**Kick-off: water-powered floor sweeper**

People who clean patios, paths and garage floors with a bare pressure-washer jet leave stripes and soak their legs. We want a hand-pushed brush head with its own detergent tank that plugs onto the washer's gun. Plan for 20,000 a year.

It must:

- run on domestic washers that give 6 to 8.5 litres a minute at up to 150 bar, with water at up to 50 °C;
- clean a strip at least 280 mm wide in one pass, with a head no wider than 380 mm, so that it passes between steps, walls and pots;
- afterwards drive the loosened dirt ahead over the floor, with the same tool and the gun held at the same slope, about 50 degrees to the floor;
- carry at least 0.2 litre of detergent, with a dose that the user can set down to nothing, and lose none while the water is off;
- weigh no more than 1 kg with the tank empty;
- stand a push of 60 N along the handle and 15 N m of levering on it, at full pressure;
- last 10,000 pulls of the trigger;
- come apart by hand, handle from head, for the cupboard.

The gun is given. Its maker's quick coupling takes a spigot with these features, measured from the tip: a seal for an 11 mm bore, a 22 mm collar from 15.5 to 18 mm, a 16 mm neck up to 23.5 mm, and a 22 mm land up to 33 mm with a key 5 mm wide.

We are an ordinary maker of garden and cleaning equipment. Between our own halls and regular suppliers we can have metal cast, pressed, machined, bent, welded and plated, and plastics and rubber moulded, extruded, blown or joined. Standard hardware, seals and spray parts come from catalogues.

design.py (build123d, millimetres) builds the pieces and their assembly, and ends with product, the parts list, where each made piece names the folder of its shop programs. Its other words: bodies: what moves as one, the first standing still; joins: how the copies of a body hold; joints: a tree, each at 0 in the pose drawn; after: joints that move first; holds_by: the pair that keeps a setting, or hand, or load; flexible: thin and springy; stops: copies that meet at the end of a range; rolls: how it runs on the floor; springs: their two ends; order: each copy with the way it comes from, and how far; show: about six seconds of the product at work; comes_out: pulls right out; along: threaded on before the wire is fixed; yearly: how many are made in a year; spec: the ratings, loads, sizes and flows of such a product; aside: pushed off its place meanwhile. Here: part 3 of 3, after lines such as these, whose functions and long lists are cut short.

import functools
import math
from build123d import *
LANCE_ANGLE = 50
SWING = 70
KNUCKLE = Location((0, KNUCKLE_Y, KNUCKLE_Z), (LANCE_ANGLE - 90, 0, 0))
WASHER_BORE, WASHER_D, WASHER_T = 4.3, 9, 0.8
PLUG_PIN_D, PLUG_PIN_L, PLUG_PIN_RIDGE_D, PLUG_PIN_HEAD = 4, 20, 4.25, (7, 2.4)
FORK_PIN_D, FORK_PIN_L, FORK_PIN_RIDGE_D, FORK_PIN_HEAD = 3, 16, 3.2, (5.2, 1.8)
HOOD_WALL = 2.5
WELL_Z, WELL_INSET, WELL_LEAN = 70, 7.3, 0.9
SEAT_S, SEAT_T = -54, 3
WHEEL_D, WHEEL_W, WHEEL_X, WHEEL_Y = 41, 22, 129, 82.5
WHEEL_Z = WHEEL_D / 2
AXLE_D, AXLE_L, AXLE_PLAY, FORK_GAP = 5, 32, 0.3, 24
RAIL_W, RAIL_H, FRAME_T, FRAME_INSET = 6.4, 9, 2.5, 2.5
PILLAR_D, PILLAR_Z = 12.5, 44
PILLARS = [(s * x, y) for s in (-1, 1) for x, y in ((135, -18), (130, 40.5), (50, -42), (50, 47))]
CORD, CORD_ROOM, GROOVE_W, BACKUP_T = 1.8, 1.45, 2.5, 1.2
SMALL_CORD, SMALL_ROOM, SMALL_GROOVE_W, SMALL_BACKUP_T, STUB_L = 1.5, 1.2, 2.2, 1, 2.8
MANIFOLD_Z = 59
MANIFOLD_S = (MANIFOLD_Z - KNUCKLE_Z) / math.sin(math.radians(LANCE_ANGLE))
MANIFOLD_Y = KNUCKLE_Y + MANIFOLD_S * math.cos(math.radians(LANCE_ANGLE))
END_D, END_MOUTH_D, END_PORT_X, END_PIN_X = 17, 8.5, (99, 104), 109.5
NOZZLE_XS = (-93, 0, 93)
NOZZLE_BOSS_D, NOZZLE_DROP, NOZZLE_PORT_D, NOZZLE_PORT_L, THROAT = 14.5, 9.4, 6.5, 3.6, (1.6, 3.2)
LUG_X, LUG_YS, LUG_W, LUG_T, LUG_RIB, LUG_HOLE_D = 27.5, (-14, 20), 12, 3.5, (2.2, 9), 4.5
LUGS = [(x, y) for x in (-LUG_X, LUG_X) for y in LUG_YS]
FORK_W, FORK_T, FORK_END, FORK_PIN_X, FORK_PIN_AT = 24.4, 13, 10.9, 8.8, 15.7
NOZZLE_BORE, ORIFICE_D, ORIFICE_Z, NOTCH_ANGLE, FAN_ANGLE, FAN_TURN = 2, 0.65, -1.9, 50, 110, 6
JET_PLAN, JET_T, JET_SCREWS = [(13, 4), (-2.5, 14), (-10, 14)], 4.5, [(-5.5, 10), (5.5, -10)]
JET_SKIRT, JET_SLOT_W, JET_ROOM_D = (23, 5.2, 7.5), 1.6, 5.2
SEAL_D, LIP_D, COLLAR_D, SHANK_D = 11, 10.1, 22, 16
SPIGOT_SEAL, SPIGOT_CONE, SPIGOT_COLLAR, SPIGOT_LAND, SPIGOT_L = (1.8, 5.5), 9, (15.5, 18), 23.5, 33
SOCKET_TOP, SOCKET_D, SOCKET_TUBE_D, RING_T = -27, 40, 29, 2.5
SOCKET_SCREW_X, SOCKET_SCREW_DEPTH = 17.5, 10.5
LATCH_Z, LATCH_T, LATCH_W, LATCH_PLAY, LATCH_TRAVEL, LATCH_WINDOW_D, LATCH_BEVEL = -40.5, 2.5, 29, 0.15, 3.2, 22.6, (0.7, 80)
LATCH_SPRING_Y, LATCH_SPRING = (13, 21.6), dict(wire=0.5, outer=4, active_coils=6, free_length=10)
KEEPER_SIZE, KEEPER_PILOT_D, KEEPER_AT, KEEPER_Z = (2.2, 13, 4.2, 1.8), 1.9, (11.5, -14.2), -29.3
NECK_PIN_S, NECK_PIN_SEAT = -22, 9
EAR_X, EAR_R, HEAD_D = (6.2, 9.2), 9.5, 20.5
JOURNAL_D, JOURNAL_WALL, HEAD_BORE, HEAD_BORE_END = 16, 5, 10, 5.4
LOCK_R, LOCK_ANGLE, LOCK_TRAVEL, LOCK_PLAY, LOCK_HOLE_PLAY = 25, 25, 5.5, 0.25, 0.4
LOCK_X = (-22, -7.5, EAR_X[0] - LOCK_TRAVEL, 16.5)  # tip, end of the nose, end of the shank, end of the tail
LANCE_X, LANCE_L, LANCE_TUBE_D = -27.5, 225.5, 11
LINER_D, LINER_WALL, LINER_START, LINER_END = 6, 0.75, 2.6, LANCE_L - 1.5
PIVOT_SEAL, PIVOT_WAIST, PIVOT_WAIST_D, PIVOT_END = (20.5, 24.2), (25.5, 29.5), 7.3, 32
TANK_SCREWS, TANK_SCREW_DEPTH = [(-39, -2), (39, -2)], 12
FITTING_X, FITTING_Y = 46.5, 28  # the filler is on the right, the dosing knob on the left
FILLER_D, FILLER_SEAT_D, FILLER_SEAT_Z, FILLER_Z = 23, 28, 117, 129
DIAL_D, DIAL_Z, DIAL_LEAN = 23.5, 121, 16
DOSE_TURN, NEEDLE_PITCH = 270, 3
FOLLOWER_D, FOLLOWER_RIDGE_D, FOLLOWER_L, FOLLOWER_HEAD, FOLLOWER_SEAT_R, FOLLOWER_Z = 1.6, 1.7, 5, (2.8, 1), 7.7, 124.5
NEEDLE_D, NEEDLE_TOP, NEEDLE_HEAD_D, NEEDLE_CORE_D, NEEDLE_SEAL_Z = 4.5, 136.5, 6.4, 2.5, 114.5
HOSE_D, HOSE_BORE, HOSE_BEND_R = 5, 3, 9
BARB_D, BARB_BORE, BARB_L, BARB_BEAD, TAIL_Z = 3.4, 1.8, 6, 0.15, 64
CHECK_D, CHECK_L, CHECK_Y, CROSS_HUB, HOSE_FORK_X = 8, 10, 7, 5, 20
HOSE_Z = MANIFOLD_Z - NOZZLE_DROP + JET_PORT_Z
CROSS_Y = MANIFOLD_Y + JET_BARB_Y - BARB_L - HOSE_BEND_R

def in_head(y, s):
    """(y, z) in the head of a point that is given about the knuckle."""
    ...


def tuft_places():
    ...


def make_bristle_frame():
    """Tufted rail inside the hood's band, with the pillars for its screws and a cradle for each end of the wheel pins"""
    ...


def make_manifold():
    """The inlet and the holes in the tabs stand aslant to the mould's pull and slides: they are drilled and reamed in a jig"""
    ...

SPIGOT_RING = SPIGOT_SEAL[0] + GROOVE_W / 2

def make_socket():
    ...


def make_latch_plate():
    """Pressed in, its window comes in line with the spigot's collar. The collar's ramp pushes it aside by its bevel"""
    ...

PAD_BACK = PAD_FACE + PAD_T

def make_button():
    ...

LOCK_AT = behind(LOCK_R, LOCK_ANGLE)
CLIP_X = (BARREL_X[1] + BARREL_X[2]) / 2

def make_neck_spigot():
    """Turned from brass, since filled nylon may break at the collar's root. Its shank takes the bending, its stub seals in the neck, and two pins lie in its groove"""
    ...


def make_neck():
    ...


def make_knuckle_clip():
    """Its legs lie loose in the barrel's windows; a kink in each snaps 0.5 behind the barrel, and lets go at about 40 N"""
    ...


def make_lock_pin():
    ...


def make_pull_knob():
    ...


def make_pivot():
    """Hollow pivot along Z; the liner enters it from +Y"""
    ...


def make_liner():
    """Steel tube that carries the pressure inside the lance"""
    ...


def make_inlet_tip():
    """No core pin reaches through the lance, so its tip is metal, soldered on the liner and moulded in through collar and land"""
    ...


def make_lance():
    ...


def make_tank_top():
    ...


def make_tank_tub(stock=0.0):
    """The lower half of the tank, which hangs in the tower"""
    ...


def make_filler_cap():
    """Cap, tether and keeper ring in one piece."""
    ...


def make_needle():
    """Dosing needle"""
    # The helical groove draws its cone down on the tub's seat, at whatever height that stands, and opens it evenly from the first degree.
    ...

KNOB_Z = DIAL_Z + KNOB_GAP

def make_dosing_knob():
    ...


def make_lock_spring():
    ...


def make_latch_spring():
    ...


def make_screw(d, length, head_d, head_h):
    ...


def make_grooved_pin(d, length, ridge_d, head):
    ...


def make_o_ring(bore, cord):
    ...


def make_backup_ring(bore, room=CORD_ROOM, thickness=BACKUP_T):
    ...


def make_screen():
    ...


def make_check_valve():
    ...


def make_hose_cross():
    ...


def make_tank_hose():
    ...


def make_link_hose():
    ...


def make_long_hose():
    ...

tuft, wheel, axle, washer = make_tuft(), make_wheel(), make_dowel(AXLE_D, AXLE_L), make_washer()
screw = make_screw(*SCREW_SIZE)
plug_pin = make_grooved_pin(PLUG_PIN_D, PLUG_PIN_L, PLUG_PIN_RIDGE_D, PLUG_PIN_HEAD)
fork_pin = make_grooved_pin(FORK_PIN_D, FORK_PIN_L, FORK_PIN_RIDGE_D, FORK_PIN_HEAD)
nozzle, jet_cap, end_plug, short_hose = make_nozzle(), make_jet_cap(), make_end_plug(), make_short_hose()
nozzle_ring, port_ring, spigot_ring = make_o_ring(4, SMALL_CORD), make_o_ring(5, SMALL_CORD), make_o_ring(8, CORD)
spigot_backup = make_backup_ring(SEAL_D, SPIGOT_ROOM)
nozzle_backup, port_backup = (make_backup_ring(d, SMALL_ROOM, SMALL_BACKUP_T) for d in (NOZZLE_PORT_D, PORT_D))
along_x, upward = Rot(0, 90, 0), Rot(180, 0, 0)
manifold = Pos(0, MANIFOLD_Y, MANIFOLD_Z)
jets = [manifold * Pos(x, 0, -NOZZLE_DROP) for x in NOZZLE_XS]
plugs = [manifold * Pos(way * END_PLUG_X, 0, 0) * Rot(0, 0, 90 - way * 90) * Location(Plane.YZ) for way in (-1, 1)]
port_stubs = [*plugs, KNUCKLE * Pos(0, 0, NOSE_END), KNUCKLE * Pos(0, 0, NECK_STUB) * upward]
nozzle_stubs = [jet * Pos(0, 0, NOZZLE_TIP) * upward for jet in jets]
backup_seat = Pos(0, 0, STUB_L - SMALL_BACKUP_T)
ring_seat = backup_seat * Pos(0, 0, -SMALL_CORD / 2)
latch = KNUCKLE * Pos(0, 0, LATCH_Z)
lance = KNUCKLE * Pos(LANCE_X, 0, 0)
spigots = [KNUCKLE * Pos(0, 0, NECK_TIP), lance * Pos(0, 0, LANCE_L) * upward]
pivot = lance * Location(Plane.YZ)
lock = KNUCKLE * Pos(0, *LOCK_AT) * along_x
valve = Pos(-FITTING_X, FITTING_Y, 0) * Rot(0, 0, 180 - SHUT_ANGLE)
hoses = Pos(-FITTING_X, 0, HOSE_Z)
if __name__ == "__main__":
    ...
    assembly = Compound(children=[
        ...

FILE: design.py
        Pos() * make_bristle_frame(),  # Bristle frame-1
        *[Pos(x, y, 0) * tuft for x, y in tuft_places()],  # Tuft
        *[Pos(x, y, PILLAR_Z - FRAME_T) * upward * screw for x, y in PILLARS],  # Frame screw
        *[Pos(x, WHEEL_Y, WHEEL_Z) * along_x * wheel for x in (-WHEEL_X, WHEEL_X)],  # Wheel
        *[Pos(x - AXLE_L / 2, WHEEL_Y, WHEEL_Z) * along_x * axle for x in (-WHEEL_X, WHEEL_X)],  # Wheel pin
        manifold * make_manifold(),  # Manifold-1
        *[plug * end_plug for plug in plugs],  # End plug
        *[stub * ring_seat * port_ring for stub in port_stubs],  # Port O-ring
        *[stub * backup_seat * port_backup for stub in port_stubs],  # Port backup ring
        *[manifold * Pos(x, 0, END_D / 2) * plug_pin for x in (-END_PIN_X, END_PIN_X)],  # Plug pin
        *[jet * Rot(0, 0, FAN_TURN) * nozzle for jet in jets],  # Nozzle
        *[stub * ring_seat * nozzle_ring for stub in nozzle_stubs],  # Nozzle O-ring
        *[stub * backup_seat * nozzle_backup for stub in nozzle_stubs],  # Nozzle backup ring
        *[jet * jet_cap for jet in jets],  # Jet cap
        *[jet * Pos(x, y, -JET_T) * upward * screw for jet in jets for x, y in JET_SCREWS],  # Jet screw
        *[manifold * Pos(x, y, -LUG_T) * upward * screw for x, y in LUGS],  # Manifold screw
        KNUCKLE * make_socket(),  # Socket-1
        *[KNUCKLE * Pos(x, 0, SEAT_S - SEAT_T) * upward * washer for x in (-SOCKET_SCREW_X, SOCKET_SCREW_X)],  # Socket washer
        *[KNUCKLE * Pos(x, 0, SEAT_S - SEAT_T - WASHER_T) * upward * screw for x in (-SOCKET_SCREW_X, SOCKET_SCREW_X)],  # Socket screw
        *[KNUCKLE * Pos(x, -FORK_T / 2, MANIFOLD_S + FORK_PIN_AT) * Rot(90, 0, 0) * fork_pin for x in (-FORK_PIN_X, FORK_PIN_X)],  # Fork pin
        latch * make_latch_plate(),  # Latch plate-1
        latch * Pos(0, PAD_BACK, 0) * make_button(),  # Release button-1
        latch * Pos(0, LATCH_SPRING_Y[0], 0) * Rot(-90, 0, 0) * make_latch_spring(),  # Latch spring-1
        KNUCKLE * Pos(*KEEPER_AT, KEEPER_Z) * make_screw(*KEEPER_SIZE),  # Keeper screw-1
        KNUCKLE * make_neck(),  # Neck-1
        KNUCKLE * make_neck_spigot(),  # Neck spigot-1
        *[KNUCKLE * Pos(x, -NECK_PIN_SEAT, NECK_PIN_S) * Rot(90, 0, 0) * fork_pin for x in (-SHANK_D / 2, SHANK_D / 2)],  # Neck pin
        *[spigot * Pos(0, 0, SPIGOT_RING) * spigot_ring for spigot in spigots],  # Spigot O-ring
        *[spigot * Pos(0, 0, SPIGOT_SEAL[1] - BACKUP_T) * spigot_backup for spigot in spigots],  # Spigot backup ring
        KNUCKLE * Pos(CLIP_X, 0, 0) * along_x * make_knuckle_clip(),  # Knuckle clip-1
        lock * make_lock_pin(),  # Lock pin-1
        lock * Pos(0, 0, LOCK_X[1]) * make_lock_spring(),  # Lock spring-1
        lock * Pos(0, 0, EAR_X[1]) * make_pull_knob(),  # Pull knob-1
        lance * make_lance(),  # Lance-1
        lance * make_liner(),  # Liner-1
        lance * make_inlet_tip(),  # Inlet tip-1
        pivot * make_pivot(),  # Pivot-1
        pivot * Pos(0, 0, PIVOT_SEAL[0]) * make_backup_ring(HEAD_BORE),  # Pivot backup ring-1
        pivot * Pos(0, 0, PIVOT_SEAL[1] - GROOVE_W / 2) * make_o_ring(7.1, CORD),  # Pivot O-ring-1
        lance * Pos(0, 0, LINER_END) * make_screen(),  # Inlet screen-1
        Pos() * make_tank_tub(),  # Tank tub-1
        Pos() * make_tank_top(),  # Tank top-1
        *[Pos(x, y, WELL_Z - HOOD_WALL) * upward * screw for x, y in TANK_SCREWS],  # Tank screw
        Pos(FITTING_X, FITTING_Y, FILLER_SEAT_Z) * make_filler_cap(),  # Filler cap-1
        valve * make_needle(),  # Dosing needle-1
        valve * Pos(0, 0, NEEDLE_SEAL_Z) * make_o_ring(4, SMALL_CORD),  # Needle O-ring-1
        Pos(-FITTING_X - FOLLOWER_SEAT_R, FITTING_Y, FOLLOWER_Z) * Rot(0, -90, 0) * make_grooved_pin(FOLLOWER_D, FOLLOWER_L, FOLLOWER_RIDGE_D, FOLLOWER_HEAD),  # Follower pin-1
        valve * Pos(0, 0, KNOB_Z) * make_dosing_knob(),  # Dosing knob-1
        Pos(-FITTING_X, 0, 0) * make_tank_hose(),  # Tank hose-1
        hoses * Pos(0, CHECK_Y, 0) * make_check_valve(),  # Check valve-1
        hoses * make_link_hose(),  # Link hose-1
        hoses * Pos(0, CROSS_Y, 0) * make_hose_cross(),  # Hose cross-1
        *[hoses * Rot(0, turn, 0) * short_hose for turn in (180, 0)],  # Short hose
        hoses * make_long_hose(),  # Long hose-1
    ])


def copies(name, count):
    return [f"{name}-{k + 1}" for k in range(count)]


def at(x, y, s):
    """A point that is given about the knuckle, in the product's frame."""
    return [x, *in_head(y, s)]


UP_LANCE = [0, math.cos(math.radians(LANCE_ANGLE)), math.sin(math.radians(LANCE_ANGLE))]
DOWN_LANCE = [-v for v in UP_LANCE]
REARWARD = [0, UP_LANCE[2], -UP_LANCE[1]]
FORWARD = [-v for v in REARWARD]
UP, DOWN, LEFT, RIGHT, FRONT, REAR = [0, 0, 1], [0, 0, -1], [-1, 0, 0], [1, 0, 0], [0, -1, 0], [0, 1, 0]
TUFTS = copies("Tuft", len(tuft_places()))
HOSES = ["Tank hose-1", "Link hose-1", *copies("Short hose", 2), "Long hose-1"]
SCREW = {"bought": "TAPPING 3.5x13", "material": "stainless steel 304", "finish": "stainless steel"}
SEAL = {"material": "rubber NBR", "finish": "black rubber"}
BLACK = "#2b2d2e plastic"
BACKUP = {"material": "PTFE", "finish": BLACK, "flexible": True, "grams": 0.1}


def hose(length):
    return {"bought": f"silicone hose {HOSE_BORE} x {HOSE_D}, {length} long", "material": "silicone", "finish": "clear", "tube": HOSE_D, "grams": round(0.015 * length, 1)}


def grooved_pin(d, length, grams):
    return {"bought": f"grooved pin {d} x {length}, round head, stainless, ISO 8746", "material": "stainless steel 303", "finish": "stainless steel", "grams": grams}


def stub_seals(kind, k, way):
    """The steps that put a backup ring and then an O-ring on a stub."""
    return [{"put": [f"{kind} {ring}-{k}"], "from": way, "travel": 5} for ring in ("backup ring", "O-ring")]


WASHER_BAR = 150
INLET = at(LANCE_X, 0, LANCE_L - 0.5)
JET_Z = MANIFOLD_Z - NOZZLE_DROP

# The washer supplies the power and the user's hands move every joint, so there is no motor, cable or board.
# Three nozzles of size 01 (0.39 l/min at 3 bar) pass 7.1 l/min at 110 bar and 8.3 at 150, as a domestic washer gives.
# Their fans open 110 degrees from 47.7 above the floor: 136 wide at a pitch of 93, and 322 in all, the room between the bristles.
# The tank holds 0.23 l. The check valve opens at 10 mbar, and the full tank gives 7: detergent flows only while the jets suck it.
# The needle opens 0 to 2 mm2, for up to 0.1 l/min at 20 mbar.
product = {
    "name": "Water-powered floor sweeper",
    "yearly": 20000,
    "spec": {
        "grams": 900,
        "flows": [
            *[{"of": "water", "bar": WASHER_BAR, "in": INLET, "out": [x, MANIFOLD_Y, JET_Z + ORIFICE_Z], "bore": ORIFICE_D - 0.15} for x in NOZZLE_XS],
            *[{"of": "detergent", "bar": 0.02, "in": [FITTING_X, FITTING_Y, FILLER_Z - 3], "out": [x, MANIFOLD_Y - JET_ROOM_D, HOSE_Z], "open": {"dosing": DOSE_TURN}, "shut": {"dosing": 0}, "bore": 0.4} for x in NOZZLE_XS],
        ],
        "loads": [
            *[{"in": name, "bar": WASHER_BAR} for name in ("Liner-1", "Neck-1", "Socket-1", "Manifold-1")],
            {"joint": "knuckle", "newton_metres": 15},
            {"on": "Lance-1", "newtons": 60, "way": DOWN_LANCE, "at": INLET},
        ],
    },
    "pieces": {
        "Hood": {"folder": "hood", "material": "PP", "finish": "#45484a plastic"},
        "Bristle frame": {"folder": "bristle_frame", "material": "PP", "finish": BLACK},
        "Tuft": {"bought": "bristle tuft, PA6 filament 0.3 mm, for a 3.2 hole, trimmed to 26", "material": "PA6", "finish": "#1c1e1e plastic", "grams": 0.2},
        "Wheel": {"folder": "wheel", "material": "PP", "finish": BLACK},
        "Wheel pin": {"bought": "ISO2338 5x32", "material": "stainless steel 304", "finish": "stainless steel"},
        "Manifold": {"folder": "manifold", "material": "PA6-GF30", "finish": BLACK},
        "End plug": {"folder": "end_plug", "material": "PA6-GF30", "finish": BLACK},
        "Nozzle": {"bought": "flat-fan nozzle insert, V-notch, 110 degrees, size 01, 200 bar, stainless", "material": "stainless steel 303", "finish": "stainless steel", "grams": 1.2},
        "Jet cap": {"folder": "jet_cap", "material": "PA6-GF30", "finish": BLACK},
        "Socket": {"folder": "socket", "material": "PA6-GF30", "finish": BLACK},
        "Latch plate": {"folder": "latch_plate", "material": "stainless steel 304", "finish": "stainless steel"},
        "Release button": {"folder": "release_button", "material": "acetal (POM)", "finish": "#1fa3b3 plastic"},
        "Latch spring": {"folder": "latch_spring", "material": "stainless steel 304", "finish": "stainless steel"},
        "Keeper screw": {**SCREW, "bought": "TAPPING 2.2x13"},
        "Socket washer": {**SCREW, "bought": "ISO7089 M4"},
        "Neck": {"folder": "neck", "material": "PA6-GF30", "finish": BLACK},
        "Neck spigot": {"folder": "neck_spigot", "material": "brass C360", "finish": "brass"},
        "Knuckle clip": {"folder": "knuckle_clip", "material": "stainless spring steel 301", "finish": "stainless steel"},
        "Lock pin": {"folder": "lock_pin", "material": "stainless steel 304", "finish": "stainless steel"},
        "Lock spring": {"folder": "lock_spring", "material": "stainless steel 304", "finish": "stainless steel"},
        "Pull knob": {"folder": "pull_knob", "material": "acetal (POM)", "finish": "#a4a7a8 plastic"},
        "Lance": {"folder": "lance", "material": "PA6-GF30", "finish": BLACK},
        "Liner": {"folder": "liner", "material": "stainless steel 304", "finish": "stainless steel"},
        "Inlet tip": {"folder": "inlet_tip", "material": "brass C360", "finish": "blackened brass"},
        "Pivot": {"folder": "pivot", "material": "brass C360", "finish": "brass"},
        "Tank tub": {"folder": "tank_tub", "material": "PP", "finish": "white plastic"},
        "Tank top": {"folder": "tank_top", "material": "PP", "finish": "white plastic"},
        "Filler cap": {"folder": "filler_cap", "material": "TPE", "finish": BLACK},
        "Dosing needle": {"folder": "dosing_needle", "material": "acetal (POM)", "finish": "white plastic"},
        "Follower pin": grooved_pin(FOLLOWER_D, FOLLOWER_L, 0.1),
        "Dosing knob": {"folder": "dosing_knob", "material": "PP", "finish": BLACK},

        "Check valve": {"bought": "in-line check valve for 3 mm hose, PP and EPDM, opens at 10 mbar", "material": "PP", "finish": "white plastic", "grams": 0.6},
        "Hose cross": {"bought": "barbed cross for 3 mm hose, PP", "material": "PP", "finish": "white plastic", "grams": 0.3},
        "Tank hose": hose(30),
        "Link hose": hose(15),
        "Short hose": hose(55),
        "Long hose": hose(180),
        "Inlet screen": {"bought": "cone strainer 4.2 x 12, mesh 0.25, with a sprung rim for a 6 bore", "material": "stainless steel 304", "finish": "stainless steel", "flexible": True, "grams": 0.2},
        # The pressure seals are of 90 Shore, and each has a backup ring on its dry side.
        "Nozzle O-ring": {"bought": "ORING 4x1.5", **SEAL},
        "Port O-ring": {"bought": "ORING 5x1.5", **SEAL},
        "Pivot O-ring": {"bought": "ORING 7.1x1.8", **SEAL},
        "Spigot O-ring": {"bought": "ORING 8x1.8", **SEAL},
        "Needle O-ring": {"bought": "ORING 4x1.5", **SEAL, "material": "rubber EPDM"},
        "Nozzle backup ring": {"bought": "carbon-filled PTFE backup ring 4.1 x 6.5 x 1, scarf cut", **BACKUP},
        "Port backup ring": {"bought": "carbon-filled PTFE backup ring 5.1 x 7.5 x 1, scarf cut", **BACKUP},
        "Pivot backup ring": {"bought": "carbon-filled PTFE backup ring 7.1 x 10 x 1.2, scarf cut", **BACKUP},
        "Spigot backup ring": {"bought": "carbon-filled PTFE backup ring 8.3 x 11 x 1.2, scarf cut", **BACKUP},
        "Frame screw": SCREW,
        "Jet screw": SCREW,
        "Manifold screw": SCREW,
        "Socket screw": SCREW,
        "Tank screw": SCREW,
        "Plug pin": grooved_pin(PLUG_PIN_D, PLUG_PIN_L, 2.4),
        "Fork pin": grooved_pin(FORK_PIN_D, FORK_PIN_L, 1.1),
        "Neck pin": grooved_pin(FORK_PIN_D, FORK_PIN_L, 1.1),
    },
    "bodies": {
        "axle": ["Wheel pin-1"],
        "head": ["Hood-1", "Bristle frame-1", *TUFTS, *copies("Frame screw", len(PILLARS)), "Wheel pin-2", "Manifold-1", *copies("End plug", 2), *copies("Plug pin", 2), *copies("Port O-ring", 3), *copies("Port backup ring", 3),
                 *copies("Nozzle", 3), *copies("Nozzle O-ring", 3), *copies("Nozzle backup ring", 3), *copies("Jet cap", 3), *copies("Jet screw", 6), *copies("Manifold screw", 4),
                 "Socket-1", *copies("Socket screw", 2), *copies("Socket washer", 2), *copies("Fork pin", 2), "Latch spring-1", "Keeper screw-1",
                 "Tank tub-1", "Tank top-1", *copies("Tank screw", 2), "Follower pin-1", "Filler cap-1", *HOSES, "Check valve-1", "Hose cross-1"],
        "left wheel": ["Wheel-1"],
        "right wheel": ["Wheel-2"],
        "button": ["Latch plate-1", "Release button-1"],
        "neck": ["Neck-1", "Neck spigot-1", *copies("Neck pin", 2), "Port O-ring-4", "Port backup ring-4", "Spigot O-ring-1", "Spigot backup ring-1", "Knuckle clip-1", "Lock spring-1"],
        "lock": ["Lock pin-1", "Pull knob-1"],
        "lance": ["Lance-1", "Liner-1", "Inlet tip-1", "Pivot-1", "Pivot backup ring-1", "Pivot O-ring-1", "Spigot O-ring-2", "Spigot backup ring-2", "Inlet screen-1"],
        "needle": ["Dosing needle-1", "Needle O-ring-1", "Dosing knob-1"],
    },
    "joins": [
        *[[name, "Bristle frame-1", "press"] for name in TUFTS],
        *[[name, "Manifold-1", "press"] for name in copies("Plug pin", 2)],
        *[[name, "Socket-1", "press"] for name in copies("Fork pin", 2)],
        ["Release button-1", "Latch plate-1", "overmould"],
        ["Knuckle clip-1", "Neck-1", "snap"],
        *[[name, "Neck-1", "press"] for name in copies("Neck pin", 2)],
        ["Pull knob-1", "Lock pin-1", "press"],
        # Silver solder, by induction, in a jig; the joints are tested under pressure before the lance is moulded on
        ["Liner-1", "Pivot-1", "solder"],
        ["Liner-1", "Inlet tip-1", "solder"],
        *[["Lance-1", name, "overmould"] for name in ("Liner-1", "Pivot-1", "Inlet tip-1")],
        ["Inlet screen-1", "Inlet tip-1", "press"],  # its sprung rim holds it, and it is picked out for cleaning
        ["Tank top-1", "Tank tub-1", "weld"],
        ["Filler cap-1", "Tank top-1", "press"],
        ["Follower pin-1", "Tank top-1", "press"],
        ["Dosing knob-1", "Dosing needle-1", "press"],
        *[[name, barb, "press"] for name, ends in zip(HOSES, [("Tank tub-1", "Check valve-1"), ("Check valve-1", "Hose cross-1"), *[("Hose cross-1", cap) for cap in copies("Jet cap", 3)]]) for barb in ends],
    ],
    "joints": [
        # For rinsing, the user tips the head back about the wheels' axis; no hinge does this: the floor and the hand on the lance end the move
        {"name": "tip", "type": "hinge", "on": "axle", "moves": "head", "at": [-WHEEL_X, WHEEL_Y, WHEEL_Z], "axis": LEFT, "range": [0, SWING],
         "after": {"lock": LOCK_TRAVEL, "knuckle": SWING}, "holds_by": "hand"},
        {"name": "left wheel", "type": "hinge", "on": "axle", "moves": "left wheel", "at": [-WHEEL_X, WHEEL_Y, WHEEL_Z], "axis": RIGHT},
        {"name": "right wheel", "type": "hinge", "on": "head", "moves": "right wheel", "at": [WHEEL_X, WHEEL_Y, WHEEL_Z], "axis": RIGHT},
        {"name": "button", "type": "slide", "on": "head", "moves": "button", "at": at(0, 0, LATCH_Z), "axis": REARWARD, "range": [0, LATCH_TRAVEL]},
        {"name": "coupling", "type": "slide", "on": "head", "moves": "neck", "at": at(0, 0, SOCKET_TOP), "axis": UP_LANCE, "range": [0, SPIGOT_L + 2],
         "after": {"button": LATCH_TRAVEL}, "comes_out": True, "holds_by": ["Latch plate-1", "Neck spigot-1"]},
        {"name": "lock", "type": "slide", "on": "neck", "moves": "lock", "at": at(0, *LOCK_AT), "axis": RIGHT, "range": [0, LOCK_TRAVEL]},
        {"name": "knuckle", "type": "hinge", "on": "neck", "moves": "lance", "at": at(CLIP_X, 0, 0), "axis": RIGHT, "range": [0, SWING],
         "after": {"lock": LOCK_TRAVEL}, "holds_by": ["Lock pin-1", "Lance-1"]},
        {"name": "dosing", "type": "screw", "on": "head", "moves": "needle", "at": [-FITTING_X, FITTING_Y, DIAL_Z], "axis": UP, "pitch": NEEDLE_PITCH, "range": [0, DOSE_TURN],
         "holds_by": ["Needle O-ring-1", "Tank top-1"]},
    ],
    "stops": [
        {"joint": "button", "at": 0, "between": ["Latch plate-1", "Keeper screw-1"]},
        {"joint": "button", "at": LATCH_TRAVEL, "between": ["Latch plate-1", "Socket-1"]},
        {"joint": "coupling", "at": 0, "between": ["Neck-1", "Socket-1"]},
        {"joint": "lock", "at": 0, "between": ["Pull knob-1", "Neck-1"]},
        {"joint": "lock", "at": LOCK_TRAVEL, "between": ["Lock pin-1", "Neck-1"]},
        {"joint": "knuckle", "at": 0, "between": ["Lance-1", "Neck-1"]},
        {"joint": "knuckle", "at": SWING, "between": ["Lance-1", "Neck-1"]},
        {"joint": "dosing", "at": 0, "between": ["Dosing needle-1", "Tank tub-1"]},
        {"joint": "dosing", "at": DOSE_TURN, "between": ["Dosing knob-1", "Tank top-1"]},
    ],
    "springs": [
        {"copy": "Latch spring-1", "from": ["button", at(0, LATCH_SPRING_Y[0], LATCH_Z)], "to": ["head", at(0, LATCH_SPRING_Y[1], LATCH_Z)]},
        {"copy": "Lock spring-1", "from": ["lock", at(LOCK_X[1], *LOCK_AT)], "to": ["neck", at(EAR_X[0], *LOCK_AT)]},
    ],
    "rolls": {"along": FRONT, "wheels": [["left wheel", "Wheel-1"], ["right wheel", "Wheel-2"]]},
    "order": [
        {"put": ["Hood-1"]},
        {"group": "socket", "steps": [{"put": ["Socket-1"]}, *stub_seals("Port", 3, DOWN_LANCE)]},
        {"put": ["@socket"], "from": UP_LANCE, "travel": 70},
        {"put": copies("Socket washer", 2), "from": DOWN_LANCE, "travel": 130},
        {"put": copies("Socket screw", 2), "from": DOWN_LANCE, "travel": 130},
        {"group": "spray bar", "steps": [
            {"put": ["Manifold-1"]},
            *[step for k, way in ((1, LEFT), (2, RIGHT)) for step in (
                {"group": f"plug {k}", "steps": [{"put": [f"End plug-{k}"]}, *stub_seals("Port", k, [-v for v in way])]},
                {"put": [f"@plug {k}"], "from": way, "travel": 20})],
            {"put": copies("Plug pin", 2), "from": UP, "travel": 25},
            *[step for k in (1, 2, 3) for step in (
                {"group": f"jet {k}", "steps": [{"put": [f"Jet cap-{k}"]}, {"put": [f"Nozzle-{k}"], "from": UP, "travel": 5}, *stub_seals("Nozzle", k, UP)]},
                {"put": [f"@jet {k}"], "from": DOWN, "travel": 8})],
            {"put": copies("Jet screw", 6), "from": DOWN, "travel": 16},
        ]},
        {"put": ["@spray bar"], "path": [[12 * v for v in DOWN_LANCE], [0, 0, -70]]},
        {"put": copies("Fork pin", 2), "from": FORWARD, "travel": 50},  # through the empty tank well
        {"put": copies("Manifold screw", 4), "from": DOWN, "travel": 60},
        {"group": "tank", "steps": [
            {"put": ["Tank tub-1"]},
            {"put": ["Tank top-1"], "from": UP, "travel": 20},
            {"group": "valve", "steps": [{"put": ["Dosing needle-1"]}, {"put": ["Needle O-ring-1"], "from": DOWN, "travel": 55}]},
            {"put": ["@valve"], "from": UP, "travel": 70},
            {"put": ["Follower pin-1"], "from": LEFT, "travel": 12},
            {"put": ["Dosing knob-1"], "from": UP, "travel": 20},
            {"put": ["Filler cap-1"], "from": UP, "travel": 20},
        ]},
        {"put": ["@tank"], "from": UP, "travel": 90},
        {"put": copies("Tank screw", 2), "from": DOWN, "travel": 70},
        {"put": ["Tank hose-1"], "from": DOWN, "travel": 60},
        {"group": "hoses", "steps": [
            {"put": ["Hose cross-1"]},
            *[{"put": [name], "from": way, "travel": 10} for name, way in (("Short hose-1", LEFT), ("Short hose-2", RIGHT), ("Long hose-1", FRONT), ("Link hose-1", REAR), ("Check valve-1", REAR))],
        ]},
        {"put": ["@hoses"], "path": [[0, -BARB_L - 0.5, 0], [0, 0, -40]]},
        {"group": "brush", "steps": [
            {"put": ["Bristle frame-1"]},
            {"put": TUFTS, "from": DOWN, "travel": 12},
            *[step for k in (1, 2) for step in (
                {"group": f"wheel {k}", "steps": [{"put": [f"Wheel-{k}"]}, {"put": [f"Wheel pin-{k}"], "from": RIGHT, "travel": 35}]},
                {"put": [f"@wheel {k}"], "from": UP, "travel": 50})],
        ]},
        {"put": ["@brush"], "from": DOWN, "travel": 50},
        {"put": copies("Frame screw", len(PILLARS)), "from": DOWN, "travel": 60},
        {"put": ["Latch spring-1"], "from": FORWARD, "travel": 55},
        {"group": "latch", "steps": [{"put": ["Latch plate-1"]}, {"put": ["Release button-1"], "from": FORWARD, "travel": 8}]},  # the pad is moulded on here
        {"put": ["@latch"], "from": FORWARD, "travel": 45},
        {"put": ["Keeper screw-1"], "from": UP_LANCE, "travel": 25},
        {"group": "swivel", "steps": [
            {"put": ["Neck-1"]},
            {"group": "spigot", "steps": [{"put": ["Neck spigot-1"]}, *stub_seals("Port", 4, UP_LANCE)]},
            {"put": ["@spigot"], "from": DOWN_LANCE, "travel": 30},
            {"put": copies("Neck pin", 2), "from": FORWARD, "travel": 25},
            {"put": ["Spigot backup ring-1"], "from": DOWN_LANCE, "travel": 8},
            {"put": ["Spigot O-ring-1"], "from": DOWN_LANCE, "travel": 8},
            {"put": ["Lock spring-1"], "from": UP_LANCE, "travel": 20},
            {"put": ["Lock pin-1"], "from": LEFT, "travel": 40},
            {"put": ["Pull knob-1"], "from": RIGHT, "travel": 12},
            {"group": "lance", "steps": [
                {"put": ["Pivot-1"]},
                {"put": ["Liner-1"], "from": UP_LANCE, "travel": 10},
                {"put": ["Inlet tip-1"], "from": UP_LANCE, "travel": 35},
                {"put": ["Lance-1"], "from": LEFT, "travel": 40},
                {"put": ["Pivot backup ring-1"], "from": RIGHT, "travel": 15},
                {"put": ["Pivot O-ring-1"], "from": RIGHT, "travel": 15},
                {"put": ["Spigot backup ring-2"], "from": UP_LANCE, "travel": 8},
                {"put": ["Spigot O-ring-2"], "from": UP_LANCE, "travel": 8},
                {"put": ["Inlet screen-1"], "from": UP_LANCE, "travel": 16},
            ]},
            {"put": ["@lance"], "from": LEFT, "travel": 40},
            {"put": ["Knuckle clip-1"], "from": FORWARD, "travel": 38},
        ]},
        {"put": ["@swivel"], "from": UP_LANCE, "travel": 40, "aside": {name: [LATCH_TRAVEL * v for v in REARWARD] for name in ("Latch plate-1", "Release button-1")}},
    ],
    "show": [
        {"move": {"dosing": DOSE_TURN}, "seconds": 0.7},
        {"move": {"roll": 150}, "seconds": 1.2},
        {"move": {"dosing": 0, "lock": LOCK_TRAVEL}, "seconds": 0.6},
        {"move": {"knuckle": SWING, "tip": SWING}, "seconds": 1.5},
        {"move": {"lock": 0}, "seconds": 0.3},
        {"move": {"roll": 300}, "seconds": 1.2},
        {"move": {"lock": LOCK_TRAVEL}, "seconds": 0.3},
        {"move": {"knuckle": 0, "tip": 0}, "seconds": 1.2},
        {"move": {"lock": 0, "button": LATCH_TRAVEL}, "seconds": 0.4},
        {"move": {"coupling": SPIGOT_L}, "seconds": 0.7},
    ],
}
